We spray greenhouses, nurseries and vineyards under contract, and our people still walk the rows in masks with a hose. I want a small four-wheeled, battery-driven spraying robot that one person steers by radio from clean air, at least 200 m off. We'll run the machines ourselves and pay for every repair, so the battery and the electrics have to come out with hand tools while the tank is full. We need 300 a year, and I'd like each to cost about €4,000 to build.

It carries 87 kg of liquid, filled to the brim, and sprays both sides at once at 3 bar, at least 2.5 L/min in all. There should be two spray heights a side, the upper at least 1.3 m up, and the grower aims and shifts them by hand. Our aisles are 900 mm, so keep it under 850 mm wide with the sprays out. It must also stay under 1.1 m long for the van and 1.7 m high for the heating pipes, with 80 mm clear underneath. Empty, it should weigh less than 90 kg, and two people must be able to push it up a ramp with a dead battery.

Full, it should do at least 0.9 m/s, climb 15 degrees, and turn on the spot at the row's end, on soil or concrete. Our chargers are 48 V; reckon on 400 W average for two hours. It has to stop and stay put on that slope when the signal or the power goes, and it needs a proper stop button. It gets rained on, hosed down and splashed with spray. Branches will catch the top, so a 50 N pull up there mustn't bend anything.

## Design

**Loads from the brief**

I estimate 66 kg empty, but size the running gear for 76 kg. With 87 kg of liquid that makes 163 kg, or 400 N on each wheel.

- Climbing 15 degrees: 163 × 9.81 × sin 15° × 0.165 m / 4 = 17 N m per wheel. Rolling resistance of 6% adds 4, so 21 N m.
- Turning on the spot: the tyres scrub at about 45 degrees. That asks 400 × 0.7 × 0.71 × 0.165 = 33 N m on soil, and about 47 N m on concrete at a friction of 1.0.

The turn, not the hill, sizes the drives.

**Design decisions**

1. **Skid steering on four equal drives.** Steered wheels would need pivots and linkages at all four corners to turn on the spot. Skidding needs only torque. One drive design fits every corner, so the operator stocks one spare and the die for its case makes 1,200 a year. This choice serves the cost aim.

2. **Tank above the wheels, battery between the axles.** Only 368 mm lies free between the tyres. A tank that wide, 705 long and 313 high, would hold 81 L before walls, and the drives need that same space. So the tank is 500 wide and sits on a deck at 335 mm, with arches over the tyres. The battery hangs below the deck and keeps some mass low.

3. **Two spur stages, 48:1.** A single pair with a 10-tooth pinion would need 480 teeth, a wheel larger than the tyre. A two-stage planetary needs ring gears and planets at every corner. I use 10:80 at module 0.7 and 12:72 at module 1.25, in case-hardened 16MnCr5 but for the first pinion, which comes hardened on the motor's shaft.
   - A 250 W motor gives 0.8 N m rated and 1.53 N m at the driver's limit. At 94% efficiency that is 36 and 69 N m at the wheel, against 33 and 47 needed.
   - 3,000 rpm gives 62.5 rpm at the wheel, or 1.08 m/s on 330 mm tyres.

4. **The wheel runs on two 6204 bearings, 24 mm apart.** In a concrete turn the inner one sees at most 0.7 kN from weight, 0.5 from traction, 1.9 from side force and 2.0 from the gear. That is 5.1 kN against a static rating of about 6.5. The 20 mm shaft in 42CrMo4 carries 56 N m where its keyway begins, about 90 MPa before notch effects; the wheel nut's 30 kN adds about 100.

5. **Steel through the wheel clamp.** The rims are cast aluminium, which would yield where the nut's 30 kN presses the hub against the seal sleeve. A C45 bush in the inner rim takes both nut and key.

6. **Spring-applied brakes in the motors.** Holding 15 degrees takes 17.1 / 48 = 0.36 N m at each motor; the brake gives 0.6. One of 1.2 could lift the rear wheels in a downhill stop. A hand lever frees each one for pushing.

7. **A welded tube frame.** Two 30 × 40 × 2 rails carry the load. Half the full weight in mid-span gives 800 × 484 / 4 = 97 N m, about 34 MPa. Plates 6 mm thick, welded outside the rails, hold the drives below them. A 3 mm arch beside each axle ties its plates together against the scrubbing force.

8. **Two uprights with offset arms.** The 22 × 2 uprights stand either side of the pump, joined by a crossbar. Each carries a nozzle tube on a clamped link, so the arms turn by hand, and the nozzles turn and slide. A 50 N pull at the top puts 57 N m into one upright at its upper U-bolt, about 100 MPa in S355.

9. **Electrics in a drawer.** A sealed aluminium extrusion slides out through the bumper's hoop. The motor drivers sit on a 6 mm plate clamped to its floor, which takes their heat. The alternative, boxes spread over the frame, would leave more seals to hose and more leads to trace.

10. **A stop that needs no software.** The button has two closed contacts. One feeds the contactor, the pump relay and the drivers' enable; the other feeds the brakes. Loss of signal stops the machine through the controller. Should that hang, a watchdog chip beside it on the control board opens both circuits. The brakes' feed runs through the board for this: taken straight from the button to the drivers, it could keep the brakes lifted on a slope.

**Making it at 300 a year**

- Rails, cross members and mast tubes: sawn stock. The bumper is bent tube.
- Plates, braces, tray, straps, pump stand and panel: laser cut, and bent where needed. This needs no dedicated tools.
- Frame: welded, hot-dip galvanised and powder coated. The rails have vent holes for the zinc.
- Tank: rotomoulded HDPE, 4 mm. Blow moulding would need a far dearer mould. The two mould halves draw sideways, so details sunk across that direction stay shallow.
- Cover: vacuum-formed ASA with 3 degrees of draft.
- Gear cases and rims: gravity die cast A356 with 2 degrees of draft, machined at seats, joints and holes.
- Gears: turned, hobbed and hardened. Shafts, sleeves and bushes are turned.
- Control box: sawn extrusion, tapped.

**Bought parts**

- Motors with brakes, drivers, bearings, seals, tyres and radio.
- A 48 V, 20 Ah pack.
- A 5 L/min, 6 bar pump with regulator.
- Four 0.8 L/min anti-drip nozzles.
- Tank fittings and push-in hoses.

**Leads and hoses**

Six push-pull plugs sit behind the drawer, and no two fit the same socket. The rear motors' leads and the battery's run under the axle arches; thin leads pass through notches in them. One aerial stands behind the tank and one lies under the plastic cover in front, so the tank never shades both. The suction outlet sits in a sump at the tank's lowest point.

**Assembly**

1. Weld and coat the frame.
2. Build each drive on the bench, lift it through the slot in its plate, push it outward onto its pilot, screw it on and fill it with grease.
3. Fit the drain tap and the pump stand, then the tank, bolted from below.
4. Raise the mast and push in the hoses.
5. Fit cover, bumper and wheels.
6. Slide in the wired control box and plug it in.
7. Lift the battery tray from below.

**Service**

- Battery: four bolts and one plug, and the tray comes down.
- Electrics: four screws and six plugs, and the drawer comes out forwards.
- Neither needs the tank drained.

**Check against the brief**

- Payload 87 kg: met in the rails, at about 34 MPa against the 235 at which S235 yields; the drive plates' welds are to be tested in repeated laden turns.
- Spray: met, 4 × 0.8 = 3.2 L/min at 3 bar.
- Upper spray height: met, 1.47 m as set. With the lower nozzle as set, it can be slid down to 1.30 m once the hose between them is cut shorter.
- Aiming and shifting by hand: arms and nozzles turn, but changing the spacing of a side's two nozzles is missed, as the straight hose between them is cut to it. A longer, looped hose must be drawn. Whether the clamps can be set to yield to a hand and still hold the aim is to be tested.
- Width: met, 736 mm with the arms straight out.
- Length: met, about 965 mm as set, and 1,089 with arms and sprays both turned straight back.
- Height: met, 1,489 mm.
- Clearance: met, 97 mm under the drives, less a few for the tyres' sag.
- Empty mass: met at the 76 kg allowed; weigh the first machine.
- Speed: met, 1.08 m/s.
- Slope: met, 21 of 36 N m rated.
- Turning: met for single turns, with 33 N m on soil and 47 on concrete against a peak of 69. Soil leaves only 3 N m below the rated torque, which rolling resistance or an uneven load can use up, and concrete exceeds it, so motor heating in repeated turns is to be tested.
- Two hours at 400 W: met with a new pack, 960 / 400 = 2.4 h. Once it has faded below 800 / 960 = 83% it falls short, and must be replaced, or a larger one chosen now.
- Holding on the slope: met with all four wheels bearing, 0.36 of 0.6 N m.
- Stop button: met, with two hard-wired contacts.
- Stopping downhill with a full tank: to be tested. The brakes fall in all at once, and the full tank sits high. Brakes of 1.2 N m would pull up to 4 × 58 / 0.165 = 1,400 N at the ground, and the rear wheels could lift. Those of 0.6 N m pull 700 N, and lifting takes 1,545 × 0.242 / 0.49 = 763 N even with all the weight at the liquid's mid-height. The price is a longer stop. That margin is thin, as gear friction adds to the pull and the liquid in a half-full tank runs forward, so both fillings are to be tested.
- Pushing with a dead battery: missed. The levers free the wheels, and effort on a ramp is to be tested, but once freed, it could roll back onto the pushers. Each rear wheel needs a drop-down chock that trails it. Still to be worked out are a pivot that bears the rollback, and a way to fold the chock up past the tail plate, within 1.1 m of length and 80 mm off the ground. Its grip on a wet ramp is to be tested too.
- Radio at 200 m: to be tested among foliage; the set is rated for 1,000 m.
- Washing and spray: to be tested; panel fittings are IP65 and lead plugs IP67.
- 50 N pull: met in the tubes; the mast's seat on the tail plate is to be tested.
- Field removal: met for the electrics. The battery tray is 94 mm high with straps and screw heads, and must slide out under drives that clear 97, less the tyres' sag. With a full tank that is to be tested; the pack may have to be unstrapped first. Kept to the middle, though, the strapped pack has more than those 3 mm: it is 210 wide and passes between the motors' flanges, 226 apart, under motors that clear 165 − 54 = 111. Only its handles, 85 high, pass under the flanges, which leaves 97 − 85 = 12 mm for sag and soft soil.
- €4,000: not costed; parts, tools and labour must be priced at 300 a year before release. The single drive design, the laser-cut frame and the rotomoulded tank serve it.

Still open: there are no springs, so a wheel can lift on rough ground. With the weight on two diagonal wheels, holding 15 degrees would take 2 × 0.36 = 0.72 N m at each brake against 0.6, and a concrete turn 2 × 47 = 94 N m against 69. How far frame and tyres follow the ground must be worked out, and a rocking axle drawn if that is too little.

Trade-offs I accept: the first gear pair has a low contact ratio of about 1.35. The tank mould has no room for deeper undercuts.

The chocks and the looped hoses are not in the model below yet, and I will release it only with them.

design.py (build123d, millimetres) builds the pieces and their assembly, and ends with product, the parts list, where each made piece names the folder of its shop programs. Its other words: bodies: what moves as one, the first standing still; joins: how the copies of a body hold; joints: a tree, each at 0 in the pose drawn; holds_by: the pair that keeps a setting, or hand, or load; loose: taken away before the rest moves; couples: gears, screws, belts and cables; rolls: how it runs on the floor; cables: drawn only; order: each copy with the way it comes from, and how far; show: about six seconds of the product at work; comes_out: pulls right out; along: threaded on before the wire is fixed; in_place: wound, tied or threaded where it sits; carries: the load of its use; yearly: how many are made in a year; spec: the ratings, loads, sizes and flows of such a product; drives: what moves each axis; tools: tool points with their payload. Part 1 of 4:

FILE: design.py
"""Radio-controlled, skid-steered spraying robot. The bumper faces -y, +x is the vehicle's left."""

import functools
import math

from build123d import *


# ---------------------------------------------------------------- running gear
TYRE_D, TYRE_W, TREAD_PITCHES = 330, 100, 30
WHEELBASE, TRACK = 484, 468
AXLE_Z = TYRE_D / 2
CORNERS = {"front right": (-1, -1), "front left": (1, -1), "rear right": (-1, 1), "rear left": (1, 1)}
WHEEL_TURN = (0, 0, 20, 20)
SIDES = (-1, 1)
QUARTERS = [(u, v) for u in SIDES for v in SIDES]

# Split rim, along the axle from the tyre's middle plane. Bead seat and width are those of a 5 inch rim.
BEAD_R, BEAD_Z, FLANGE_R, FLANGE_Z = 63.5, 35, 80, 41
RIM_SPLIT, WEB_IN, WEB_OUT, HUB_END, HUB_R, SPIGOT_R, SPIGOT_Z = 19, 3, 9, -24, 23, 20, 12
BUSH_D, BUSH_KNURL = 32, (-6, 6)  # the hub's steel bush
SPOKES, SPOKE_LEAD, SPOKE_HALF, WINDOW_R, WINDOW_CORNER, STAR_Z = 4, 12, 4.5, 60.5, 4, 23
DIMPLES, DIMPLE_R, DIMPLE_D = 18, 73, 3
RIM_SCREW_R, RIM_SCREW_LEAD, RIM_SCREW_Z, RIM_TAP = 31, 20, WEB_IN + 1, 10.5
VALVE_LEAD, VALVE_Z = 165, 14
DRAFT = 2  # of the gravity die castings

# ---------------------------------------------------------------- frame
RAIL_W, RAIL_H, RAIL_WALL, RAIL_R = 30, 40, 2, 3
RAIL_OUT, RAIL_TOP = 166, 335
RAIL_IN, RAIL_X = RAIL_OUT - RAIL_W, RAIL_OUT - RAIL_W / 2
RAIL_BOTTOM, RAIL_Z = RAIL_TOP - RAIL_H, RAIL_TOP - RAIL_H / 2
NOSE_Y, NOSE_T, TAIL_Y, TAIL_T = -442, 4, 391, 4
RAIL_LENGTH = TAIL_Y - NOSE_Y - NOSE_T
VENT_D, VENT_IN = 10, 15  # for the zinc bath
CROSS_Y, TRAY_BOLT_X, TANK_BOLT_X, RIVET_NUT_D = 137, 103, 70, 9
CRUSH_D, CRUSH_WALL, CRUSH_BEVEL = 12, 1.5, 1.5
DECK_T, DECK_HALF, DECK_FRONT, DECK_NOTCH, DECK_REAR = 1.5, 160, -200, 165, 225
FLOOR_Z, FLOOR_END, FLOOR_WINDOW = RAIL_BOTTOM + NOSE_T, -245, (88, -400, -275)  # half the window's width, from y, to y
PANEL_HALF, PANEL_TOP, PANEL_T, PANEL_LIP = 122, 371, 3, 20
PANEL_SCREWS = [(x, z) for x in (-110, 110) for z in (312, 361)]
STOP_AT, METER_AT, SOCKET_AT, BUTTON_AT = (67, 347), (11, 340), (-70, 335), (-46, 353)
METER_CUT = (60, 30)
TAIL_HALF, TAIL_TOP, MAST_FOOT, TAIL_FLANGE = 218, 340, 284, 39
U_BOLT_Z, U_BOLT_SPAN = (300, 326), 28
GUSSET_REACH = 46
PLATE_T, PLATE_R, PLATE_SLOT, PLATE_HEEL = 6, 60, 22, 76
PLATE_WINDOW = [(-50, 62), (44, 62), (60, 116), (-50, 116)]
BRACE_T, BRACE_Y, BRACE_FOOT, BRACE_CROWN, BRACE_KNEE, BRACE_NOTCH, BRACE_EAR = 3, 173, 113, 258, (98, 245), 268, 318
PLATE_REACH, PLATE_SHELF = 181, 92  # from the axle, along and up
BUMPER_BOLTS = [(90, 120), (145, 103), (169, 103)]  # from the front axle, forward and up
COVER_SCREWS = [(-7, 184), (164, 184)]
BUMPER_D, BUMPER_WALL, BUMPER_R, BUMPER_ROOT, BUMPER_Y, BUMPER_TOP = 18, 2.5, 36, -350, -501, 400
BUMPER_GAP = 1  # between legs and rails, for the coats and the weldment's scatter
BUMPER_X, BUMPER_Z = RAIL_OUT - BUMPER_D / 2, RAIL_BOTTOM - BUMPER_GAP - BUMPER_D / 2
TRAY_T, TRAY_R, TRAY_BOTTOM = 1.5, 2, 237
TRAY_HALF = CROSS_Y - RAIL_W / 2
TRAY_TAB, TRAY_WALL_TOP, TRAY_CORNER = (86, 126, 25), 290, (132, 274)  # the tab's from x, to x and reach; the open corner under each rail
DUCT_X, DUCT_Z, DUCT_D = 146, 258, 20  # the battery lead's way
SWITCH_Z, SWITCH_BODY, SWITCH_SCREWS = 260, (60, 28, 32), (-38, 38)  # in the tray's left wall
BATTERY, BATTERY_SOCKET_Y, STRAP_T, STRAP_Y, STRAP_W, STRAP_SCREW_X = (200, 233, 84), 94, 2.5, 60, 25, 118
FOAM_FREE, FOAM_T = 4, 3  # the straps squeeze the floor's pads by a quarter; the end pads only guide
BATTERY_Z = TRAY_BOTTOM + TRAY_T + FOAM_T
STAND_T, STAND_HALF, STAND_DEPTH, STAND_FOOT, STAND_ARCH = 2, 110, 50, 290, (85, 410)  # the arch's half width and top
STAND_WINDOW = [(-44, 430), (18, 430), (18, 532), (-44, 532)]
SHELF_T, SHELF_Z, SHELF_X, SHELF_Y = 3, 585, (-172, 144), (333, 395)
STAND_SCREWS, STAND_WASHER = [(x, z) for x in (-96, 96) for z in (300, 329)], (6.4, 18, 1.6)

# ---------------------------------------------------------------- cover and tank
COVER_HALF, COVER_FRONT, COVER_REAR, COVER_H, COVER_WALL, COVER_DRAFT = 176, -448, -218, 76, 2.3, 3
COVER_BROW, COVER_SLOPE, COVER_Z = 55, 70, RAIL_TOP + 2
COVER_SEAT = COVER_HALF - (AXLE_Z + COVER_SCREWS[0][1] - 5 - COVER_Z) * math.tan(math.radians(COVER_DRAFT))
COVER_GROOVES = (-110, 0, 110)
TANK_Z = RAIL_TOP + DECK_T
TANK_HALF, TANK_WAIST, TANK_H, TANK_WALL, TANK_EDGE = 250, 165, 313, 4, 10
TANK_NOSE, TANK_TAIL, TANK_CHIN, TANK_KEEL, TANK_BROW, TANK_CREST = -385, 318, 83, -209, 265, -250
TANK_SIDE = [(TANK_KEEL, 0), (233, 0), (TANK_TAIL, 72), (TANK_TAIL, 258), (262, TANK_H), (TANK_CREST, TANK_H), (TANK_NOSE, TANK_BROW), (TANK_NOSE, TANK_CHIN), (TANK_KEEL, TANK_CHIN)]
TANK_FACETS = [  # three points on each: roof edge, front shoulder, front corner, rear shoulder
    ((TANK_HALF, 0, 291), (TANK_HALF, 100, 291), (232, 0, TANK_H)),
    ((TANK_HALF, -148, 291), (TANK_HALF, -316, 217), (218, -252, TANK_H)),
    ((TANK_HALF, -320, 0), (TANK_HALF, -320, 100), (218, TANK_NOSE, 0)),
    ((TANK_HALF, 194, 291), (TANK_HALF, 300, 240), (218, 228, TANK_H)),
]
ARCH_FRONT, ARCH_REAR, ARCH_H, ARCH_BEVEL = -96, 122, 44, (200, 109)
NOTCH_Y, NOTCH_Z = 263, (140, 207)
SIDE_PANELS = [
    [(216, 253), (85, 253), (-3, 70), (133, 70), (216, 110)],
    [(42, 253), (-149, 253), (-291, 200), (-291, 131), (-196, 131), (-139, 70), (-47, 70)],
]
PANEL_DEPTH = 7
# The mould's two halves draw sideways, and the shrinking shell frees only a little that is sunk across that way
BADGE_HALF, BADGE_Z, BADGE_H = 176, (102, 223), 2.5
FLUTE_X, FLUTE_SIDES, FLUTE_DEPTH, FLUTE_START = 84, (8, 22), 5, -364  # only the flanks of the bonnet's scoop are sunk
ROOF_GROOVES = [(172, -222, -70), (122, -222, -135), (70, -222, -165), (172, -10, 200), (122, 70, 230), (70, 110, 230)]  # x, from y, to y
GROOVE_R, GROOVE_DEPTH = 10, 2.5
CAP_Y, WELL_R, WELL_DEPTH = -25, 120, 7
SUMP_R, SUMP_DEPTH = 36, 7  # round the outlet
NECK_D, NECK_TOP, NECK_BORE, NECK_SKIM = 170, TANK_H + 15, 140, 0.8  # the top is faced for the gasket
NECK_PITCH, THREAD_H, THREAD_LAND, THREAD_FLANK, THREAD_Z = 6, 2.5, 1.2, 1.1, NECK_TOP - 14  # one moulded turn
CAP_D, CAP_H, BREATHER_D, BREATHER_H = 190, 27, 80, 19
OUTLET_Y, DRAIN_X, RETURN_AT, PORT_D, BOSS_D = 188, 60, (100, 176), 20, 16
OUTLET_DROP, DRAIN_DROP, ELBOW_REACH, SOCKET = 22, 26, 36, 12  # the last is the depth of a push-in socket
DRAIN_Z, TAP_Y, TAP_Z, TAP_D, TAP_NECK, TAP_INLET, TAP_TOP = TANK_Z - DRAIN_DROP, 365, 296, 24, 16, 30, 47  # all of the tap lies in front of the tail plate
TAP_BRACKET = 40
BASKET_RIM, CAP_TOP, CAP_BORE = 2.5, 4, NECK_D + 2 * THREAD_H + 1
CAP_GASKET = (149, CAP_BORE, 4)  # the cap squeezes it by 38%, down to the basket's rim
HANDSET, HANDSET_RIB, HANDSET_TILT, HANDSET_YAW, HANDSET_X = (222, 122, 34), 14, 17, 6, -26
HANDSET_SCREEN, HANDSET_STICKS = 12, 48

# ---------------------------------------------------------------- mast
MAST_X, MAST_Y, MAST_TOP, TUBE_D, TUBE_WALL = 195, 406, 1131, 22, 2
CROSSBAR_D, CROSSBAR_Z, CROSSBAR_GAP = 25, 1047, 13
TEE_EARS = [(x, z) for x in (25, 46) for z in (-19, 19)]
LINK_SPAN, LINK_TURN, LINK_H, LINK_D, LINK_WEB, LINK_EAR, LINK_SLIT, LINK_CROSS = 48, 30, 22, 32, 18, 25, 3, 28
LINK_Z, LINK_SCREWS = MAST_TOP - LINK_H, (19.5, LINK_SPAN + 18)
LINK_SLITS = [[(0, 0), (LINK_CROSS, 0), (LINK_CROSS, LINK_WEB / 2 + LINK_SLIT)], [(LINK_SPAN, 0), (LINK_SPAN + LINK_EAR + LINK_SLIT, 0)]]
COAT_ROOM = 0.2  # each clamp's bore takes its tube with zinc and powder on
LINK_BORES, LINK_BORE, LANCE_TOP = [(0, 0), (LINK_SPAN, 0)], TUBE_D + COAT_ROOM, 1478
NOZZLE_Z, NOZZLE_PIPE, NOZZLE_STUB, NOZZLE_CAP, NOZZLE_PINCH, NOZZLE_EAR = (1190, 1468), 32, 41, 86, -19, 6
FITTING_H, PLUG_H = 15, 2

# ---------------------------------------------------------------- wheel drive
# Along the axle, outward from the gear case's joint face
CASE_X, MOTOR_OFFSET = 132, 54
MOTOR_D, MOTOR_LENGTH, SHIELD_D, SHIELD_LENGTH, MOTOR_FLANGE, MOTOR_PILOT = 108, 74, 104, 22, 8, 30
CASE_R, CASE_TAIL_R, CASE_WALL, CASE_FLOOR, CASE_BACK = 68, 60, 5, 24, 29
CASE_PAD, PAD_R = RAIL_OUT - CASE_X, 51
PILOT_D, SNOUT_D, SNOUT_END = 64, 59, 76.5
LID_T, GASKET_FREE, GASKET_T = 10, 0.5, 0.4  # the gaskets are squeezed by a fifth
LID_OUT = -LID_T - GASKET_T
MOTOR_SEAT = LID_OUT - GASKET_T
FIRST = dict(module=0.7, pinion=10, wheel=80, shift=0.45, pinion_tip=8.8)  # topped for a land of 0.4 module; contact ratio 1.35
SECOND = dict(module=1.25, pinion=12, wheel=72, shift=0.35)
BACKLASH = 0.06
FIRST_Z, LAY_TEETH_Z, GEAR_Z, GEAR_HUB_Z = (1, 9), (9, 23), (10.5, 22.5), (4.5, 26)
LAY_SEAT_D, LAY_RELIEF, LAY_FLOAT, PRESS, LEAD_IN = 12, 17, 0.3, 0.04, 0.3
GEAR_SEAT_D, GEAR_HUB_D = 25, 42  # pressed on, the gear holds about 200 N m before its key is asked
SMALL_BEARING, BIG_BEARING, SEAL = (8, 22, 7), (20, 47, 14), (28, 40, 7)  # 608, 6204, DIN 3760
BEARING_Z, LAY_BEARING_Z = (29, 53), (-GASKET_T - SMALL_BEARING[2], CASE_FLOOR - LAY_FLOAT)
LAY_JOURNAL_D, LAY_BORE = SMALL_BEARING[0] + 0.005, SMALL_BEARING[1]  # k5 and H7: the layshaft's bearings are tight on it, and slide into case and lid
SLEEVE_Z, SLEEVE_LEAD, SEAL_Z, SEAL_SHOULDER_D = BEARING_Z[1] + BIG_BEARING[2], (1.4, 2.4), 69, 33  # the sleeve's lead-in is that of DIN 3760
O_RING, O_GROOVE, O_RING_Z = (20, 1.5), (22.4, 2.15), 73.5
UNDERCUT_W, UNDERCUT_R = 1.2, 0.5  # at the layshaft's shoulders, for the quench and the grinding wheel
JOURNAL_D, DOWEL_TIGHT, DOWEL_FREE = BIG_BEARING[0] + 0.01, 3.98, 4.02  # k6; the dowels' holes in case and lid
SHAFT_D, SHAFT_START, COLLAR_D, SHAFT_THREAD, SHAFT_END = 20, 1, 28, 14, 137
WHEEL_Z = TRACK / 2 - CASE_X
NUT_FLATS, NUT_HEX, NUT_H, NUT_FLANGE = 21, 12.9, 18.2, (29.9, 2.1)  # the wheel nut, DIN 6926 M14
GEAR_KEY = dict(d=GEAR_SEAT_D, w=8, h=7, depth=4, to=15.8, length=20, start=5.5)  # DIN 6885
WHEEL_KEY = dict(d=SHAFT_D, w=6, h=6, depth=3.5, to=12.8, length=32, start=78.5)
SHAFT_GROOVE, CASE_GROOVE = (23.9, 1.3), (49.5, 1.85)  # DIN 471 25, DIN 472 47
MOUNT_R, CLOCK_WAY, CLOCK_D = 42, 150, 6
OIL_PLUG_AT, OIL_PLUG_D = (-32, 14), 10  # filled up to it, the first wheel dips whichever way up the drive hangs
RELEASE_W, RELEASE_REACH, RELEASE_AT, RELEASE_TURN = 10, 62, 15, 40  # the brake's hand lever


def polar(r, angle, about=(0, 0)):
    return about[0] + r * math.cos(math.radians(angle)), about[1] + r * math.sin(math.radians(angle))


def centres(stage):
    return stage["module"] * (stage["pinion"] + stage["wheel"]) / 2


def meshed(way, phase, teeth, mate):
    """The angle of a gear's first tooth, if it lies toward way from a mate whose first tooth is at phase."""
    return way + 180 + 180 / teeth + (way - phase) * mate / teeth


MOTOR_AT = (MOTOR_OFFSET, 0)
LAY_WAY = math.degrees(math.acos((MOTOR_OFFSET**2 + centres(SECOND) ** 2 - centres(FIRST) ** 2) / (2 * MOTOR_OFFSET * centres(SECOND))))
LAY_AT = polar(centres(SECOND), LAY_WAY)
LAY_PHASE = meshed(LAY_WAY, 0, SECOND["pinion"], SECOND["wheel"])
ROTOR_PHASE = meshed(math.degrees(math.atan2(-LAY_AT[1], MOTOR_OFFSET - LAY_AT[0])), LAY_PHASE, FIRST["pinion"], FIRST["wheel"])
RATIO = FIRST["wheel"] / FIRST["pinion"] * SECOND["wheel"] / SECOND["pinion"]
LONG_SCREWS = [polar(CASE_R - 6, a, MOTOR_AT) for a in (-65, 0, 65)]  # through motor flange and lid
FLANGE_SCREWS = [polar(CASE_R - 6, a, MOTOR_AT) for a in (-150, 150)]
MOTOR_SCREWS = [(x - MOTOR_OFFSET, y) for x, y in LONG_SCREWS + FLANGE_SCREWS]  # about the motor's axis
LID_SCREWS = [polar(CASE_TAIL_R - 6, a) for a in (-115, 115, 180)]
DOWELS = [polar(CASE_R - 6, -32, MOTOR_AT), polar(CASE_TAIL_R - 6, 147)]
MOUNT_SCREWS = [polar(MOUNT_R, a) for a in range(0, 360, 60)]
CLOCK_PIN = polar(MOUNT_R, CLOCK_WAY)

# ---------------------------------------------------------------- pump and aerials
PUMP_Y, PUMP_AXIS, REGULATOR_X, PUMP_OUT_X, PUMP_IN_X, PUMP_LEAD_X, MANIFOLD_X = 360, 32, 12, -98, -60, -121, -158
PUMP_SCREWS = [(x, y) for x in (-82, 30) for y in (-14, 8)]
MANIFOLD_SCREWS = [(MANIFOLD_X + x, 0) for x in (-3, 14)]
STRAINER_Z, STRAINER_SCREWS, FOOT_TAP = 450, (-15, 15), 10.5
PUMP_DUCT_D, REAR_AERIAL_X, AERIAL_THREAD, FRONT_AERIAL_X, FRONT_AERIAL = 14, 128, 12, -55, (80, 14, 3)
RECEIVER, RECEIVER_AT, RECEIVER_EARS, SMA_D, SMA_PLACES, SMA_PLUG = (50, 40, 18), (52, 545), (-26, 26), 6.35, (-13, 13), 22  # on the pump stand's back

# ---------------------------------------------------------------- control box
# A sealed drawer under the cover
LID_FOAM, LID_GAP, LID_STOP_D = 3, 2, 6  # its gaskets are squeezed by a third, down to the stops on their screws
BOX_HALF, BOX_Z, BOX_WALL, BOX_POST, BOX_POST_Z = 117, (303, 369), 3, 101, (319, 354)
BOX_FRONT, BOX_REAR, BOX_TAP, BACK_T = NOSE_Y + LID_GAP, -235, 10, 3
BACK_Y = BOX_REAR + LID_GAP + BACK_T
BOX_SCREWS = [(x, y) for x in (-110, 110) for y in (-415, -375)]
BOX_SLOT = (7, 5.5)  # for these screws: the box slides in until its panel lies on the nose plate's wings
SLED_T, SLED_HALF, SLED_PLAY, SLED_Y = 6, 103.6, 0.4, (BOX_FRONT + 2, BOX_REAR - 6)
SLED_Z = BOX_Z[0] + BOX_WALL + SLED_T
SLED_SCREWS, SEAL_WASHER = [(x, y) for x in (-34, 34) for y in (-342, -249)], 1
HORN_X, HORN_W, HORN_Z, HORN_TAP = (-75, 65), 12, SLED_Z - SLED_T / 2, 8  # the back is screwed to the sled's two horns
SOCKET_Z, SOCKET_TAIL, SOCKET_FLANGE, SOCKET_MOUTH, PLUG_ELBOW, PLUG_BOOT = 321, 14, 3, 10, 22, 50
SOCKETS = {  # place along x, thread, across the plug, angle of the key
    "Tail": (-90, 12, 14, 0),
    "Rear right": (-57, 16, 17, 0),
    "Front right": (-22, 16, 17, 45),
    "Front left": (13, 16, 17, 90),
    "Rear left": (48, 16, 17, 135),
    "Battery": (85, 20, 22, 0),
}
SOCKET_NUTS = {12: (14, 1), 16: (19, 1), 20: (24, 1.5)}  # across the flats and pitch, by thread
DRIVER, DRIVER_AT = (98, 80, 26), [(-50.5, -296), (50.5, -296)]
DRIVER_HOLES, DRIVER_ROW = [(x, y) for x in (-44, 44) for y in (-28, 28)], 18
BOARD, BOARD_AT, SPACER_H = (90, 64, 1.6), (-55, -378), 8
BOARD_HOLES = [(x, y) for x in (-40, 40) for y in (-27, 27)]
BOARD_PLUGS = {"supply": (39, -14), "contactor": (39, 0), "pump relay": (39, 14), "stop": (16, -27), "receiver": (-24, -27), "right driver": (-28, 27), "left driver": (16, 27), "brake supply": (27, -14), "left brakes": (27, 7), "right brakes": (27, 18)}  # pin 1
UNITS = {  # place, turn, body, half the pitch of its two screws
    "Converter": ((71, -350), 90, (22, 36, 12), 24),
    "Contactor": ((19, -378), 0, (42, 42, 26), 27),
    "Pump relay": ((71, -377), 90, (26, 26, 22), 19),
    "Fuse": ((68, -410), 90, (34, 38, 18), 24),
    "Panel socket": ((8, -419), 90, (14, 32, 12), 21),
}

BOTTOM = (Align.CENTER, Align.CENTER, Align.MIN)
CUT = Mode.SUBTRACT
UP, DOWN, FORE, AFT = (0, 0, 1), (0, 0, -1), (0, -1, 0), (0, 1, 0)


# ================================================================ features
def turned(points, mode=Mode.ADD):
    """Revolves an outline of (radius, z) or (radius, z, corner radius) about z."""
    revolve(Plane.XZ * outline(points), Axis.Z, mode=mode)


def outline(points, radius=0):
    """A face through (u, v) or (u, v, corner radius)."""
    with BuildSketch(mode=Mode.PRIVATE) as s:
        Polygon(*[p[:2] for p in points], align=None)
        for u, v, r in [(*p, radius)[:3] for p in points]:
            if r:
                fillet(s.vertices().sort_by_distance((u, v, 0))[0], r)
    return s.sketch


def both_hands(half):
    """An outline's points, and their mirror images."""
    return half + [(-u, *rest) for u, *rest in half[::-1]]


def both_sides(half):
    """The same, mirrored about the first axis."""
    return half + [(u, -v, *rest) for u, v, *rest in half[::-1] if v]


def rod(start, end, d, mode=Mode.ADD):
    way = Vector(end) - Vector(start)
    add(Solid.make_cylinder(d / 2, way.length, Plane(start, z_dir=way)), mode=mode)


def block(low, high, radius=0, mode=Mode.ADD):
    """A box between two corners, with its upright edges rounded."""
    box = Solid.make_box(*(Vector(high) - Vector(low)), Plane(low))
    add(box.fillet(radius, box.edges().filter_by(Axis.Z)) if radius else box, mode=mode)


def holes(places, d, z0, z1):
    add([Solid.make_cylinder(d / 2, z1 - z0, Plane((x, y, z0))) for x, y in places], mode=CUT)


def blind(places, d, z0, thread, core, depth, way=1):
    """Tapped or reamed holes that run from z0 along way (1 or -1): the thread at its major diameter, then the drill and its point."""
    add([Pos(x, y, z0) * Rot(90 - 90 * way, 0, 0) * blind_hole(d, thread, core, depth) for x, y in places], mode=CUT)


def blind_hole(d, thread, core, depth):
    with BuildPart(mode=Mode.PRIVATE) as hole:
        turned([(0, 0), (d / 2, 0), (d / 2, thread), (core / 2, thread), (core / 2, depth), (0, depth + 0.18 * core)])
    return hole.part


def lead_in(places, d, z, way, size=LEAD_IN):
    """Chamfers the mouths at z of bores that run along way (1 or -1)."""
    add([Solid.make_cone(d / 2 + size, d / 2, size, Plane((x, y, z), z_dir=(0, 0, way))) for x, y in places], mode=CUT)


def folded(points, thickness, radius):
    """The section of a bent sheet, from the corners of its middle line."""
    with BuildSketch(mode=Mode.PRIVATE) as s:
        with BuildLine():
            FilletPolyline(*points, radius=radius + thickness / 2)
        trace(line_width=thickness)
    return s.sketch.clean()


def gear(stage, which):
    """Involute teeth of 20 degrees, the first on +x."""
    m, z, shift = stage["module"], stage[which], stage["shift"] * (1 if which == "pinion" else -1)
    pressure = math.radians(20)
    base, root = m * z / 2 * math.cos(pressure), m * (z / 2 - 1.25 + shift)
    tip = stage.get(f"{which}_tip", m * (z + 2 + 2 * shift)) / 2

    def half(r):
        roll = math.acos(min(base / r, 1))
        return math.degrees((math.pi / 2 + 2 * shift * math.tan(pressure) - BACKLASH / m) / z + math.tan(pressure) - pressure - math.tan(roll) + roll)

    foot = max(base, root)
    flank, edges = (foot, (foot + tip) / 2, tip), []
    for a in (360 * k / z for k in range(z)):
        up, down = [polar(r, a - half(r)) for r in flank], [polar(r, a + half(r)) for r in flank[::-1]]
        gap = [polar(root, a + half(foot)), polar(root, a + 360 / z - half(foot))]
        edges += [Edge.make_three_point_arc(*up), Edge.make_line(up[2], down[0]), Edge.make_three_point_arc(*down), Edge.make_line(*gap)]
        if foot > root:
            edges += [Edge.make_line(down[2], gap[0]), Edge.make_line(gap[1], polar(foot, a + 360 / z - half(foot)))]
    return Face(Wire(edges))


def fluted(radius, count, flute, z0, z1):
    """Cuts a ring of grip flutes."""
    holes([polar(radius, 360 * k / count) for k in range(count)], flute, z0, z1)


def bush(bore, outside, width, edge=0.0):
    with BuildPart() as p:
        Cylinder(outside / 2, width, align=BOTTOM)
        Cylinder(bore / 2, width, align=BOTTOM, mode=CUT)
        if edge:
            chamfer(p.edges().filter_by(GeomType.CIRCLE), edge)
    return p.part


# ================================================================ the welded, hot-dip galvanised and powder-coated frame, and what is screwed to it
def box_tube(length):
    """Lies along x about its middle."""
    with BuildPart() as p:
        with BuildSketch(Plane.YZ):
            RectangleRounded(RAIL_W, RAIL_H, RAIL_R)
            RectangleRounded(RAIL_W - 2 * RAIL_WALL, RAIL_H - 2 * RAIL_WALL, RAIL_R - RAIL_WALL, mode=CUT)
        extrude(amount=length / 2, both=True)
        holes([(s * (length / 2 - VENT_IN), 0) for s in SIDES], VENT_D, -RAIL_H / 2, 0)
    return p.part


def make_rail():
    return box_tube(RAIL_LENGTH)


def make_cross_member():
    with BuildPart() as p:
        add(box_tube(2 * RAIL_IN))
        bolts = [(s * TANK_BOLT_X, 0) for s in SIDES]
        holes(bolts, CRUSH_D, -RAIL_H / 2, RAIL_H / 2)
        for s in SIDES:
            lead_in(bolts, CRUSH_D, s * RAIL_H / 2, -s, CRUSH_BEVEL)  # for the sleeves' welds, which are dressed flush
        holes([(s * TRAY_BOLT_X, 0) for s in SIDES], RIVET_NUT_D, -RAIL_H / 2, 0)
    return p.part


def make_crush_sleeve():
    """Takes a tank bolt's clamping force through the cross member."""
    return bush(CRUSH_D - 2 * CRUSH_WALL, CRUSH_D, RAIL_H)


def make_deck():
    """Welded onto rails and cross members, it bears the tank's floor and roofs the battery. The origin lies under the vehicle's middle."""
    with BuildPart() as p:
        extrude(outline(both_hands([(DECK_HALF, DECK_FRONT), (DECK_HALF, DECK_REAR), (RAIL_IN, DECK_REAR), (RAIL_IN, DECK_NOTCH)]), 5), DECK_T, dir=(0, 0, 1))
        holes([(u * TANK_BOLT_X, v * CROSS_Y) for u, v in QUARTERS], 32, 0, DECK_T)
        holes([(0, OUTLET_Y)], 2 * SUMP_R + 8, 0, DECK_T)
    return p.part


def make_nose_plate():
    """The control box slides in over its open floor, between two wings that shut the rails. The origin lies under the vehicle's middle, on the rails' underside."""
    t, wing, gate, (half, y0, y1) = NOSE_T, 2 * NOSE_T + 2, BOX_HALF + 1.5, FLOOR_WINDOW
    with BuildPart() as p:
        extrude(Plane.YZ * folded([(NOSE_Y + t / 2, wing), (NOSE_Y + t / 2, t / 2), (FLOOR_END, t / 2)], t, t), RAIL_IN, both=True)
        extrude(Plane.XZ.offset(-NOSE_Y) * outline(both_hands([(RAIL_OUT, wing), (RAIL_OUT, RAIL_H)]), 2), t, dir=(0, 1, 0))
        block((-gate, NOSE_Y, 0), (gate, NOSE_Y + 3 * t, RAIL_H), mode=CUT)
        block((-half, y0, 0), (half, y1, t), 12, CUT)
        with BuildSketch():
            with Locations(BOX_SCREWS):
                SlotOverall(*BOX_SLOT, rotation=90)
        extrude(amount=t, mode=CUT)
    return p.part


def make_tail_plate():
    """Closes the frame and carries the mast. The origin lies on its front face, at the foot of the mast."""
    t = TAIL_T
    with BuildPart() as p:
        extrude(Plane.YZ * folded([(t / 2, TAIL_TOP - MAST_FOOT), (t / 2, -t / 2), (TAIL_FLANGE, -t / 2)], t, t), TAIL_HALF, both=True)
        fillet(p.edges().filter_by(Axis.Y).group_by(Axis.Z)[-1] + p.edges().filter_by(Axis.Z).group_by(Axis.Y)[-1], 5)
        for s in SIDES:
            block((s * MAST_X - 9, -1, -t - 1), (s * MAST_X + 9, 2 * t + 1, t + 1), mode=CUT)  # the bend is relieved, so that the upright stands flat
        with BuildSketch(Plane.XZ):
            with Locations([(s * MAST_X + u * U_BOLT_SPAN / 2, z - MAST_FOOT) for s in SIDES for u in SIDES for z in U_BOLT_Z]):
                Circle(3.3)
            with Locations([(x, z - MAST_FOOT) for x, z in STAND_SCREWS]):
                Circle(3.3)
        extrude(amount=-t, mode=CUT)
    return p.part


def make_mast_gusset():
    """Lies on a rail and backs the tail plate at the feet of mast and pump stand. The origin lies on the tail plate, at the vehicle's middle."""
    inner, outer = STAND_HALF + 3, TAIL_HALF - 5
    with BuildPart() as p:
        extrude(outline([(inner, 0), (inner, -10, 8), (RAIL_IN + 5, -GUSSET_REACH, 8), (RAIL_OUT + 4, -GUSSET_REACH, 8), (outer, -10, 8), (outer, 0)]), TAIL_T, dir=(0, 0, 1))
    return p.part


def make_tap_bracket():
    """Welded to the tail plate's front. The origin lies on the tap's axis."""
    half = TAP_BRACKET / 2
    with BuildPart() as p:
        extrude(outline(both_hands([(half, -half, 10), (half, TAIL_Y - TAP_Y)])), TAIL_T, dir=(0, 0, 1))
        holes([(0, 0)], TAP_D + 0.5, 0, TAIL_T)
    return p.part


def drive_plate(front):
    """Hangs outside a rail, with an axle brace welded along its heel. The origin is the axle, +x points to the nearer end of the vehicle."""
    top = RAIL_TOP - AXLE_Z
    if front:
        ears = [q for u, v in COVER_SCREWS[::-1] for q in ((u + 12, top), (u + 12, v + 9, 6), (u - 12, v + 9, 6), (u - 12, top))]
        rim = [(84, PLATE_SHELF, 10), (PLATE_REACH, PLATE_SHELF, 6), (PLATE_REACH, top), *ears]
    else:
        rim = [(84, PLATE_SHELF, 10), (TAIL_Y - WHEELBASE / 2, MAST_FOOT - AXLE_Z), (TAIL_Y - WHEELBASE / 2, top)]
    with BuildPart() as p:
        with BuildSketch():
            add(outline([(-PLATE_HEEL, top, 4), (-PLATE_HEEL, -PLATE_R + 6, 4), (PLATE_R - 22, -PLATE_R + 6, 25), (PLATE_R, 0, 60), *rim]))
            add(outline(PLATE_WINDOW, 14), mode=CUT)
            Circle(PILOT_D / 2 + 0.2, mode=CUT)
            Rectangle(PLATE_SLOT, PLATE_R, align=(Align.CENTER, Align.MAX), mode=CUT)  # the wheel shaft rises through it
            with Locations(MOUNT_SCREWS + BUMPER_BOLTS * front):
                Circle(3.3, mode=CUT)
            with Locations([polar(MOUNT_R, s * CLOCK_WAY) for s in SIDES]):
                Circle(CLOCK_D / 2 + 0.2, mode=CUT)  # for the drive's clocking pin, on the left or the right
            if front:
                with Locations(COVER_SCREWS):
                    Circle(2, mode=CUT)
        extrude(amount=PLATE_T)
    return p.part


def make_front_plate():
    return drive_plate(True)


def make_rear_plate():
    return drive_plate(False)


def make_axle_brace():
    """An arch that ties an axle's two plates to each other and to the rails, against the side forces of a skid turn. Zinc and thin leads pass its notches. x across, y up from the ground."""
    half = [(RAIL_OUT - 10, BRACE_FOOT), (RAIL_OUT, BRACE_FOOT), (RAIL_OUT, BRACE_NOTCH), (RAIL_IN, BRACE_NOTCH, 10), (RAIL_IN, BRACE_EAR), (RAIL_IN - 12, BRACE_EAR), (RAIL_IN - 28, RAIL_BOTTOM, 15)]
    with BuildPart() as p:
        extrude(outline([(0, BRACE_CROWN, 200), *both_hands([(*BRACE_KNEE, 70), *half])]), BRACE_T, dir=(0, 0, 1))
    return p.part


def make_bumper():
    """The origin lies between the ends of its legs."""
    reach, rise = BUMPER_Y - BUMPER_ROOT, BUMPER_TOP - BUMPER_Z
    half = [(BUMPER_X, 0, 0), (BUMPER_X, reach, 0), (BUMPER_X, reach, rise)]
    with BuildPart() as p:
        with BuildLine() as path:
            FilletPolyline(*half, *[(-x, y, z) for x, y, z in half[::-1]], radius=BUMPER_R)
        with BuildSketch(Plane(half[0], z_dir=(0, -1, 0))):
            Circle(BUMPER_D / 2)
            Circle(BUMPER_D / 2 - BUMPER_WALL, mode=CUT)
        sweep(path=path.line)
    return p.part


def make_bumper_tab():
    """A bumper leg is welded along its ledge; placed like the front plate."""
    root, seat = -BUMPER_ROOT - WHEELBASE / 2, BUMPER_Z - BUMPER_D / 2 - AXLE_Z
    with BuildPart() as p:
        with BuildSketch():
            add(outline([(80, seat - 17, 6), (PLATE_REACH - 2, seat - 17, 5), (PLATE_REACH - 2, seat), (root, seat), (root, seat + 17), (80, seat + 17, 5)]))
            with Locations(BUMPER_BOLTS):
                Circle(3, mode=CUT)
        extrude(amount=PLATE_T)
    return p.part


def make_battery_tray():
    """It hangs by four tabs under the cross members, and comes down with its battery. The origin is the middle of its underside."""
    t, top, (tab_from, tab_to, tab) = TRAY_T, RAIL_BOTTOM - TRAY_BOTTOM, TRAY_TAB
    x, y, corner = RAIL_OUT - t / 2, TRAY_HALF - t / 2, TRAY_T + TRAY_R + 1
    wall, notch = TRAY_WALL_TOP - TRAY_BOTTOM, TRAY_CORNER[1] - TRAY_BOTTOM
    with BuildPart() as p:
        extrude(Plane.YZ * folded(both_hands([(TRAY_HALF + tab, top - t / 2), (y, top - t / 2), (y, t / 2)])[::-1], t, TRAY_R), RAIL_OUT - corner, both=True)
        with BuildSketch(Plane.XZ):
            with Locations((0, wall)):
                Rectangle(2 * tab_from, top, align=(Align.CENTER, Align.MIN))
            for s in SIDES:
                Polygon(*[(s * u, v) for u, v in ((tab_to, top), (tab_to, wall), (TRAY_CORNER[0], wall), (TRAY_CORNER[0], notch), (RAIL_OUT, notch), (RAIL_OUT, top))[::s]], align=None)
        extrude(amount=TRAY_HALF + tab, both=True, mode=CUT)
        fillet([e for e in p.edges().filter_by(Axis.Z) if abs(e.center().Y) > TRAY_HALF + tab - 1], 4)
        extrude(Plane.XZ * folded([(-x, top - 0.5), (-x, t / 2), (x, t / 2), (x, top - 0.5)], t, TRAY_R), TRAY_HALF - corner, both=True)
        holes([(u * TRAY_BOLT_X, v * CROSS_Y) for u, v in QUARTERS], 6.6, top - t, top)
        holes([(u * STRAP_SCREW_X, v * STRAP_Y) for u, v in QUARTERS], 5.5, 0, t)
        rod((DUCT_X, -TRAY_HALF, DUCT_Z - TRAY_BOTTOM), (DUCT_X, t - TRAY_HALF, DUCT_Z - TRAY_BOTTOM), DUCT_D, CUT)
        with BuildSketch(Plane((RAIL_OUT, 0, SWITCH_Z - TRAY_BOTTOM), x_dir=(0, 1, 0), z_dir=(1, 0, 0))):
            RectangleRounded(SWITCH_BODY[0] + 1, SWITCH_BODY[1] + 1, 2)
            with Locations([(u, 0) for u in SWITCH_SCREWS]):
                Circle(2.25)
        extrude(amount=-t, mode=CUT)
    return p.part


def make_battery_strap():
    """The origin lies on the tray's floor."""
    t = STRAP_T
    x, top = BATTERY[0] / 2 + 1.5 * t, FOAM_T + BATTERY[2] + t / 2
    half = [(STRAP_SCREW_X + 10, t / 2), (x, t / 2), (x, top)]
    with BuildPart() as p:
        extrude(Plane.XZ * folded(both_hands(half), t, t), STRAP_W / 2, both=True)
        fillet([e for e in p.edges().filter_by(Axis.Z) if abs(e.center().X) > STRAP_SCREW_X], 4)
        holes([(s * STRAP_SCREW_X, 0) for s in SIDES], 5.5, 0, t)
    return p.part


def make_battery_pad():
    with BuildPart() as p:
        block((-80, -20, 0), (80, 20, FOAM_FREE), 6)
    return p.part


def make_front_panel():
    """It is the control box's front lid. The origin lies on its back, at the rails' underside."""
    t, up, lip = PANEL_T, -RAIL_BOTTOM, 3.5
    with BuildPart() as p:
        extrude(Plane.YZ * folded([(-t / 2, PANEL_TOP + up), (-t / 2, lip), (-PANEL_LIP, lip)], t, t), PANEL_HALF, both=True)
        fillet(p.edges().filter_by(Axis.Y).group_by(Axis.Z)[-1] + p.edges().filter_by(Axis.Z).group_by(Axis.Y)[0], 5)
        with BuildSketch(Plane.XZ):
            for (x, z), d in [(STOP_AT, 22.3), (SOCKET_AT, 19.3), (BUTTON_AT, 12.2), *[(at, 4.5) for at in PANEL_SCREWS]]:  # IEC 60947-5-1 hole for the stop button
                with Locations((x, z + up)):
                    Circle(d / 2)
            with Locations((METER_AT[0], METER_AT[1] + up)):
                RectangleRounded(*METER_CUT, 1)
        extrude(amount=t, mode=CUT)
    return p.part


def make_pump_stand():
    """A channel with its flanges forward; the hand reaches the drain tap through the arch between its legs, and the strainer through the window. The origin lies on the ground, under its back."""
    t, x, (half, top) = STAND_T, STAND_HALF - STAND_T / 2, STAND_ARCH
    with BuildPart() as p:
        extrude(Pos(0, 0, STAND_FOOT) * folded(both_hands([(x, -STAND_DEPTH), (x, -t / 2)]), t, t), SHELF_Z - SHELF_T - STAND_FOOT, dir=(0, 0, 1))
        fillet(p.edges().filter_by(Axis.X).group_by(Axis.Y)[0].group_by(Axis.Z)[0], 12)
        with BuildSketch(Plane.XZ):
            add([outline(both_hands([(half, STAND_FOOT), (half, top, 40)])), outline(STAND_WINDOW, 15)])
            with Locations(STAND_SCREWS):
                Circle(3.3)
            with Locations([(PUMP_IN_X, STRAINER_Z + v) for v in STRAINER_SCREWS] + [(RECEIVER_AT[0], RECEIVER_AT[1] + v) for v in RECEIVER_EARS]):
                Circle(2.25)
        extrude(amount=t, mode=CUT)
    return p.part


def make_pump_shelf():
    """Welded onto the stand's web and flanges. The origin lies on its underside, below the pump."""
    t, (x0, x1), (y0, y1) = SHELF_T, SHELF_X, [y - PUMP_Y for y in SHELF_Y]
    with BuildPart() as p:
        block((x0, y0, 0), (x1, y1, t), 5)
        holes(PUMP_SCREWS + MANIFOLD_SCREWS, 4.5, 0, t)
        holes([PUMP_IN[:2]], 22, 0, t)
        holes([(PUMP_LEAD_X, 0), (RETURN_AT[0], 0)], PUMP_DUCT_D, 0, t)
        block((PUMP_LEAD_X - 4, y0, 0), (PUMP_LEAD_X + 4, 0, t), mode=CUT)  # the pump's lead is laid in from the side, with its plug on
        holes([(REAR_AERIAL_X, 0)], AERIAL_THREAD + 0.5, 0, t)
    return p.part


# ================================================================ cover and tank
def cover_body(inset=0.0, rear=COVER_REAR, skirt=0.0):
    """The cover as a solid, its faces moved in by inset; the tool runs on to rear and down by skirt."""
    lean, slope = math.tan(math.radians(COVER_DRAFT)), math.atan2(COVER_H - COVER_BROW, COVER_SLOPE)
    half, front = COVER_HALF - inset + skirt * lean, COVER_FRONT + inset - skirt * lean
    with BuildPart() as p:
        with BuildSketch(Plane.XY.offset(-skirt)):
            Polygon((-half, front), (half, front), (half, 0), (-half, 0), align=None)
        extrude(amount=COVER_H + skirt - inset, taper=COVER_DRAFT)
        brow = Plane((0, COVER_FRONT, COVER_BROW), z_dir=(0, -math.sin(slope), math.cos(slope)))
        split(bisect_by=brow.offset(-inset), keep=Keep.BOTTOM)
        split(bisect_by=Plane((0, rear, 0), z_dir=(0, 1, 0)), keep=Keep.BOTTOM)
        fillet([e for e in p.edges() if e.center().Y < rear - 1 and e.center().Z > 1 - skirt], 7 - inset)
        for x in COVER_GROOVES:
            rod((x, COVER_FRONT, COVER_H + 28 - inset), (x, rear + 1, COVER_H + 28 - inset), 64, CUT)
    return p.part


def make_cover():
    """The origin lies under the vehicle's middle, at the cover's lower edge."""
    with BuildPart() as p:
        add(cover_body())
        add(cover_body(COVER_WALL, COVER_REAR + 5, 5), mode=CUT)
        extrude(Plane.XZ.offset(-COVER_FRONT - 15) * outline([(-PANEL_HALF - 1, -5), (PANEL_HALF + 1, -5), (PANEL_HALF + 1, PANEL_TOP + 1 - COVER_Z, 5), (-PANEL_HALF - 1, PANEL_TOP + 1 - COVER_Z, 5)]), 20, dir=(0, -1, 0), mode=CUT)
        for u, v in COVER_SCREWS:
            y, z = -WHEELBASE / 2 - u, AXLE_Z + v - COVER_Z
            rod((-COVER_HALF, y, z), (COVER_HALF, y, z), 4.5, CUT)
    return p.part


def facet(a, b, c, inside):
    """The plane through three points, facing away from inside."""
    a, b, c = Vector(a), Vector(b), Vector(c)
    n = (b - a).cross(c - a)
    return Plane(a, z_dir=n if n.dot(a - Vector(inside)) > 0 else -n)


@functools.cache
def tank_hull():
    """The faceted body with its wheel arches and the hose notch, all edges rounded."""
    far = TANK_HALF + 10
    with BuildPart() as bevel:
        with BuildSketch(Plane.YZ.offset(TANK_WAIST)):
            Polygon((ARCH_FRONT, 0), (ARCH_FRONT - 130, 130), (TANK_NOSE - 10, 130), (TANK_NOSE - 10, 0), align=None)
        extrude(amount=far - TANK_WAIST)
        split(bisect_by=facet((ARCH_BEVEL[0], 0, TANK_CHIN), (ARCH_BEVEL[0], 10, TANK_CHIN), (TANK_HALF, 0, ARCH_BEVEL[1]), (far, 0, 0)), keep=Keep.BOTTOM)
    with BuildPart() as arches:
        with BuildSketch(Plane.YZ.offset(TANK_WAIST)):
            Polygon((ARCH_FRONT, 0), (ARCH_FRONT - TANK_CHIN, TANK_CHIN), (TANK_NOSE - 10, TANK_CHIN), (TANK_NOSE - 10, 0), align=None)
            Polygon((ARCH_REAR, 0), (TANK_TAIL + 10, 0), (TANK_TAIL + 10, ARCH_H), (ARCH_REAR + ARCH_H, ARCH_H), align=None)
        extrude(amount=far - TANK_WAIST)
    with BuildPart() as p:
        extrude(Plane.YZ * outline(TANK_SIDE), TANK_HALF, both=True)
        for s in SIDES:
            for points in TANK_FACETS:
                split(bisect_by=facet(*[(s * x, y, z) for x, y, z in points], (0, 0, TANK_H / 2)), keep=Keep.BOTTOM)
        for arch in (arches.part, bevel.part):
            add([arch, arch.mirror(Plane.YZ)], mode=CUT)
        with BuildSketch(Plane.YZ):
            Polygon((NOTCH_Y, NOTCH_Z[0]), (TANK_TAIL + 10, NOTCH_Z[0] - 7), (TANK_TAIL + 10, NOTCH_Z[1] + 4), (NOTCH_Y, NOTCH_Z[1]), align=None)
        extrude(amount=far, both=True, mode=CUT)
        fillet(p.edges(), TANK_EDGE)
    return p.part

def bonnet_flute(wall):
    """The left one of two, which run out on the slope toward the nose."""
    start = Vector(0, FLUTE_START, TANK_BROW + (TANK_H - TANK_BROW) * (FLUTE_START - TANK_NOSE) / (TANK_CREST - TANK_NOSE))
    way = (Vector(0, TANK_CREST, TANK_H - FLUTE_DEPTH) - start).normalized()
    with BuildPart() as p:
        with BuildSketch(Plane(start - way * 10, x_dir=(1, 0, 0), z_dir=-way)):
            add(outline([(FLUTE_X - 2 * FLUTE_SIDES[0], 2 * FLUTE_DEPTH), (FLUTE_X, 0, 8), (FLUTE_X + 2 * FLUTE_SIDES[1], 2 * FLUTE_DEPTH)]))
            if wall:
                offset(amount=wall)
        extrude(amount=160, dir=way)
    return p.part


def thread_turn(crest, way, z):
    """One turn of the neck's thread. Its crest starts at radius crest and height z."""
    half = [(crest, THREAD_LAND / 2), (crest + way * 1.2 * THREAD_H, THREAD_LAND / 2 + 1.2 * THREAD_FLANK)]  # its foot lies in the wall
    with BuildPart(mode=Mode.PRIVATE) as p:
        with BuildLine() as path:
            Helix(NECK_PITCH, NECK_PITCH, crest, center=(0, 0, z))
        sweep(Plane.XZ * outline([(r, z + v) for r, v in both_sides(half)]), path.line, is_frenet=True)
    return p.part


def filler_well(wall):
    """The well in the roof and the threaded neck that stands in it. The neck is moulded shut, and its thread thickens its wall."""
    roof, floor, rim, neck = TANK_H - wall, TANK_H - WELL_DEPTH - wall, WELL_R + wall / 3, NECK_D / 2 - 1.1 * wall
    top = NECK_TOP + NECK_SKIM - wall
    with BuildPart() as p:
        turned([(0, top), (neck, top, 6 - wall), (neck, floor, 3 + wall), (rim - 14, floor, 6 + wall), (rim - 1, roof, 6.5 - wall),
                (WELL_R + 4, roof), (WELL_R + 4, TANK_H - 3 * WELL_DEPTH), (0, TANK_H - 3 * WELL_DEPTH)])
        if not wall:
            add(thread_turn(neck + THREAD_H, -1, THREAD_Z))
    return p.part.translate((0, CAP_Y, 0))


def sump(wall):
    rim = SUMP_R - wall / 4
    with BuildPart() as p:
        turned([(0, wall - SUMP_DEPTH), (rim - 2 * SUMP_DEPTH, wall - SUMP_DEPTH, 10 - wall), (rim, wall, 6 + wall), (SUMP_R + 4, wall), (SUMP_R + 4, wall + 5), (0, wall + 5)])
    return p.part.translate((0, OUTLET_Y, 0))


@functools.cache
def tank_body(wall=0):
    """The moulded shape, or with wall the room inside it. The origin lies under the vehicle's middle, on the tank's bottom."""

    def panel(plane, points, depth, slope, corner):
        """A panel with sloping sides and soft edges: sunk, or raised if its depth is negative."""
        rim, way = outline(points, corner).face(), 1 if depth > 0 else -1
        if wall:
            rim = Face(rim.outer_wire().offset_2d(way * wall * math.tan(math.radians(90 - slope) / 2)))
        extrude(plane.offset(-wall) * rim, abs(depth), dir=-way * plane.z_dir, taper=slope, mode=CUT if depth > 0 else Mode.ADD)
        level = lambda e, z: all(abs(plane.to_local_coords(e @ t).Z + wall + z) < 1e-4 for t in (0, 0.5, 1))
        fresh = p.edges(Select.LAST)
        lip, foot = [[e for e in fresh if level(e, z)] for z in sorted((0, depth))]
        fillet(lip, 6.5 - wall)
        fillet([min(p.edges(), key=lambda e: (e @ 0.5 - f @ 0.5).length) for f in foot], 3 + wall)

    with BuildPart() as p:
        add(tank_hull().solid().offset_3d([], -wall) if wall else tank_hull())
        for s in SIDES:
            for points in SIDE_PANELS:
                panel(Plane((s * TANK_HALF, 0, 0), x_dir=(0, s, 0), z_dir=(s, 0, 0)), [(s * y, z) for y, z in points], PANEL_DEPTH, 40, 11)
        panel(Plane.XZ.offset(-TANK_NOSE), both_hands([(BADGE_HALF, z) for z in BADGE_Z]), -BADGE_H, 60, 16)
        add([bonnet_flute(wall), bonnet_flute(wall).mirror(Plane.YZ)], mode=CUT)
        with Locations((0, CAP_Y, TANK_H - 2 * WELL_DEPTH)):
            Cylinder(WELL_R + 4, 3 * WELL_DEPTH, align=BOTTOM, mode=CUT)
        add([filler_well(wall), sump(wall)])
        for x, y0, y1 in ROOF_GROOVES:
            with BuildPart(mode=Mode.PRIVATE) as groove:
                with BuildSketch(Plane.YZ):
                    SlotCenterToCenter(y1 - y0 - 24, 2 * (GROOVE_R + wall))
                    split(bisect_by=Plane.XZ)
                revolve(axis=Axis.Y)
            add([Pos(s * x, (y0 + y1) / 2, TANK_H + GROOVE_R - GROOVE_DEPTH) * groove.part for s in SIDES], mode=CUT)
    return p.part


def tank_ports():
    """Drilled holes: a point on the outside, the way in, the diameter."""
    bosses = [((u * TANK_BOLT_X, v * CROSS_Y, 0), (0, 0, 1), BOSS_D) for u in SIDES for v in SIDES]
    return bosses + [((x, OUTLET_Y, z), (0, 0, 1), PORT_D) for x, z in ((0, -SUMP_DEPTH), (DRAIN_X, 0))] + [((RETURN_AT[0], NOTCH_Y, RETURN_AT[1]), (0, -1, 0), PORT_D)]


def make_tank():
    with BuildPart() as p:
        add(tank_body())
        add(tank_body(TANK_WALL), mode=CUT)
        holes([(0, CAP_Y)], NECK_D + 2, NECK_TOP, NECK_TOP + TANK_WALL)
        holes([(0, CAP_Y)], NECK_BORE, NECK_TOP - 2 * TANK_WALL, NECK_TOP)
        for at, way, d in tank_ports():
            rod(at, Vector(at) + Vector(way) * 2 * TANK_WALL, d, CUT)
    return p.part


def make_tank_boss():
    """Spin-weld boss with a closed M8 insert."""
    with BuildPart() as p:
        turned([(4, -DECK_T), (14, -DECK_T), (14, 0), (BOSS_D / 2, 0), (BOSS_D / 2, 18), (0, 18), (0, 14), (4, 14)])
    return p.part


def tank_fitting(reach):
    """A spin-weld port, which stands out along -z."""
    turned([(0, -reach), (10, -reach), (10, -3), (17, -3), (17, 0), (PORT_D / 2, 0), (PORT_D / 2, TANK_WALL), (0, TANK_WALL)])


def tank_elbow(hose, drop):
    """A spin-weld port that turns aft, into a push-in socket."""
    tank_fitting(drop + hose / 2 + 5)
    rod((0, 0, -drop), (0, ELBOW_REACH, -drop), hose + 7)
    rod((0, 0, TANK_WALL), (0, 0, -drop - hose / 2 + 1), hose - 2, CUT)
    rod((0, 0, -drop), (0, ELBOW_REACH, -drop), hose - 3, CUT)
    rod((0, ELBOW_REACH - SOCKET, -drop), (0, ELBOW_REACH, -drop), hose, CUT)


def make_outlet():
    """Its mouth is flush with the sump's floor, the lowest place in the tank."""
    with BuildPart() as p:
        tank_elbow(12, OUTLET_DROP)
    return p.part


def make_return_port():
    with BuildPart() as p:
        tank_fitting(24)
        rod((0, 0, TANK_WALL), (0, 0, -24), 7, CUT)
        rod((0, 0, -10), (0, 0, -24), 10, CUT)
    return p.part


def make_drain_port():
    with BuildPart() as p:
        tank_elbow(16, DRAIN_DROP)
    return p.part


def vane(reach, z0, z1):
    """Lies along x in the pocket of vane_room, whose walls stop it after a quarter turn."""
    block((0, -1.5, z0), (reach, 1.5, z1))


def vane_room(reach, z0, z1):
    block((-1.5, -1.5, z0), (reach + 0.5, reach + 0.5, z1), mode=CUT)


def make_drain_tap():
    """An angle tap. The origin lies on its bracket and the inlet points along +y; the outlet runs down through the neck, and takes a hose."""
    z = DRAIN_Z - TAP_Z
    with BuildPart() as p:
        rod((0, 0, -TAP_NECK), (0, 0, 0), TAP_D)
        with BuildSketch():
            RegularPolygon(15, 6, major_radius=False)
        extrude(amount=3)
        rod((0, 0, 3), (0, 0, TAP_TOP), 28)
        rod((0, 0, z), (0, TAP_INLET, z), 22)
        holes([(0, 0)], 22, z - 10, TAP_TOP)
        for mouth, way in (((0, TAP_INLET, z), FORE), ((0, 0, -TAP_NECK), UP)):
            rod(mouth, (0, 0, z), 13, CUT)
            rod(mouth, Vector(mouth) + Vector(way) * SOCKET, 16, CUT)
        vane_room(14, TAP_TOP - 2, TAP_TOP)
    return p.part


def make_drain_lever():
    """The tap's plug and lever, as they stand when it is shut."""
    z = DRAIN_Z - TAP_Z
    with BuildPart() as p:
        rod((0, 0, z - 10), (0, 0, TAP_TOP + 1), 21.98)
        rod((0, 0, z - 10), (0, 0, z + 7.5), 13.5, CUT)
        rod((0, 0, z), (12, 0, z), 13, CUT)
        vane(14, TAP_TOP - 1.8, TAP_TOP + 1)
        block((-12, -8, TAP_TOP + 0.2), (52, 8, TAP_TOP + 6), 5)
    return p.part


def make_filler_basket():
    """Its rim lies on the neck inside the gasket, and is the cap's stop."""
    r = NECK_BORE / 2 - 1
    with BuildPart() as p:
        turned([(r - 2, BASKET_RIM), (r + 5, BASKET_RIM), (r + 5, 0), (r, 0), (r - 12, -110), (0, -110), (0, -108), (r - 14, -108)])
        holes([polar(d, a) for d, step in ((22, 60), (44, 30)) for a in range(0, 360, step)], 12, -110, -108)  # behind the mesh
    return p.part


def make_filler_cap():
    """The origin lies on its sealing face. A valve under the breather lets air in and no liquid out"""
    r, low, top, bore = CAP_D / 2, CAP_TOP - CAP_H, CAP_TOP + BREATHER_H, CAP_BORE / 2
    with BuildPart() as p:
        turned([(1.5, top), (BREATHER_D / 2, top), (BREATHER_D / 2 + 4, CAP_TOP), (r - 16, CAP_TOP), (r - 14, CAP_TOP + 3), (r - 6, CAP_TOP + 3), (r, CAP_TOP - 3), (r, low), (r - 4, low),
                (bore, low + 2), (bore, 0), (BREATHER_D / 2, 0), (BREATHER_D / 2 - 3, top - 3), (1.5, top - 3)])
        fluted(r + 2, 36, 9, low + 3, CAP_TOP)
        add(thread_turn(bore - THREAD_H, 1, THREAD_Z - NECK_TOP - BASKET_RIM - THREAD_LAND - THREAD_FLANK + 0.1))
    return p.part


def make_cap_gasket():
    """Captive in the cap, above its thread."""
    return bush(*CAP_GASKET)


def make_transmitter():
    """The origin is the middle of the edge that it stands on."""
    w, d, h = HANDSET
    top, up = HANDSET_RIB + h, Vector(-0.03, *polar(1, 87 - HANDSET_TILT)).normalized()
    with BuildPart() as p:
        block((-w / 2, 0, HANDSET_RIB), (w / 2, d, top), 7)
        chamfer(p.edges().group_by(Axis.Z)[-1], 2.5)
        block((-w / 2, 0, 0), (w / 2, 18, HANDSET_RIB), 7)
        for z in (top - 16, top - 30):
            block((-w / 2 + 16, -1, z), (w / 2 - 8, 1, z + 2), mode=CUT)
        block((-w / 2 + 9, 9, top - 1), (HANDSET_SCREEN, d - 9, top), 3, CUT)
        block((HANDSET_SCREEN + 8, 10, top - 1.5), (w / 2 - 34, d - 10, top), 16, CUT)
        for y in (32, d - 28):
            for z, size in ((4, 38), (9, 20), (16, 6)):
                rod((HANDSET_STICKS, y, top - 2), (HANDSET_STICKS, y, top + z), size)
            rod((HANDSET_STICKS, y, top + 16), (HANDSET_STICKS, y, top + 24), 9)
        for y in (d / 2 - 8, d / 2 + 10):
            rod((HANDSET_SCREEN + 17, y, top - 2), (HANDSET_SCREEN + 17, y, top + 2), 12)
        rod((w / 2 - 16, d / 2 - 8, top), (w / 2 - 16, d / 2 - 8, top + 6), 9)
        for y, length, tip in ((14, 156, 22), (d - 42, 156, 0)):
            foot = Vector(w / 2 + 12, y, top - 12)
            rod(foot - Vector(17, 0, 0), foot, 11)
            rod(foot - up * 8, foot + up * 34, 14)
            add(Solid.make_cone(6, 4, length - 34, Plane(foot + up * 34, z_dir=up)))
            if tip:
                rod(foot + up * length, foot + up * (length + tip), 5)
    return p.part


def make_transmitter_screen():
    w, d, h = HANDSET
    with BuildPart() as p:
        block((-w / 2 + 9, 9, HANDSET_RIB + h - 1), (HANDSET_SCREEN, d - 9, HANDSET_RIB + h), 3)
    return p.part


# ================================================================ wheel drive
def egg(r0, r1, span):
    """The hull of a circle about the origin and one about (span, 0)."""
    lean = math.degrees(math.asin((r1 - r0) / span))
    far, near = [polar(r1, a, (span, 0)) for a in (-90 - lean, 0, 90 + lean)], [polar(r0, a) for a in (90 + lean, 180, 270 - lean)]
    with BuildSketch(mode=Mode.PRIVATE) as s:
        with BuildLine():
            ThreePointArc(*far)
            Line(far[2], near[0])
            ThreePointArc(*near)
            Line(near[2], far[0])
        make_face()
    return s.sketch


def case_outline(inset=0):
    return egg(CASE_TAIL_R - inset, CASE_R - inset, MOTOR_OFFSET)


def case_room():
    """The gear room's outline at the joint, round the bosses of screws and dowels."""
    with BuildSketch(mode=Mode.PRIVATE) as s:
        add(case_outline(CASE_WALL + 4))
        with Locations(LONG_SCREWS + LID_SCREWS + DOWELS):
            Circle(6 + 4, mode=CUT)
        offset(amount=4)
    return s.sketch
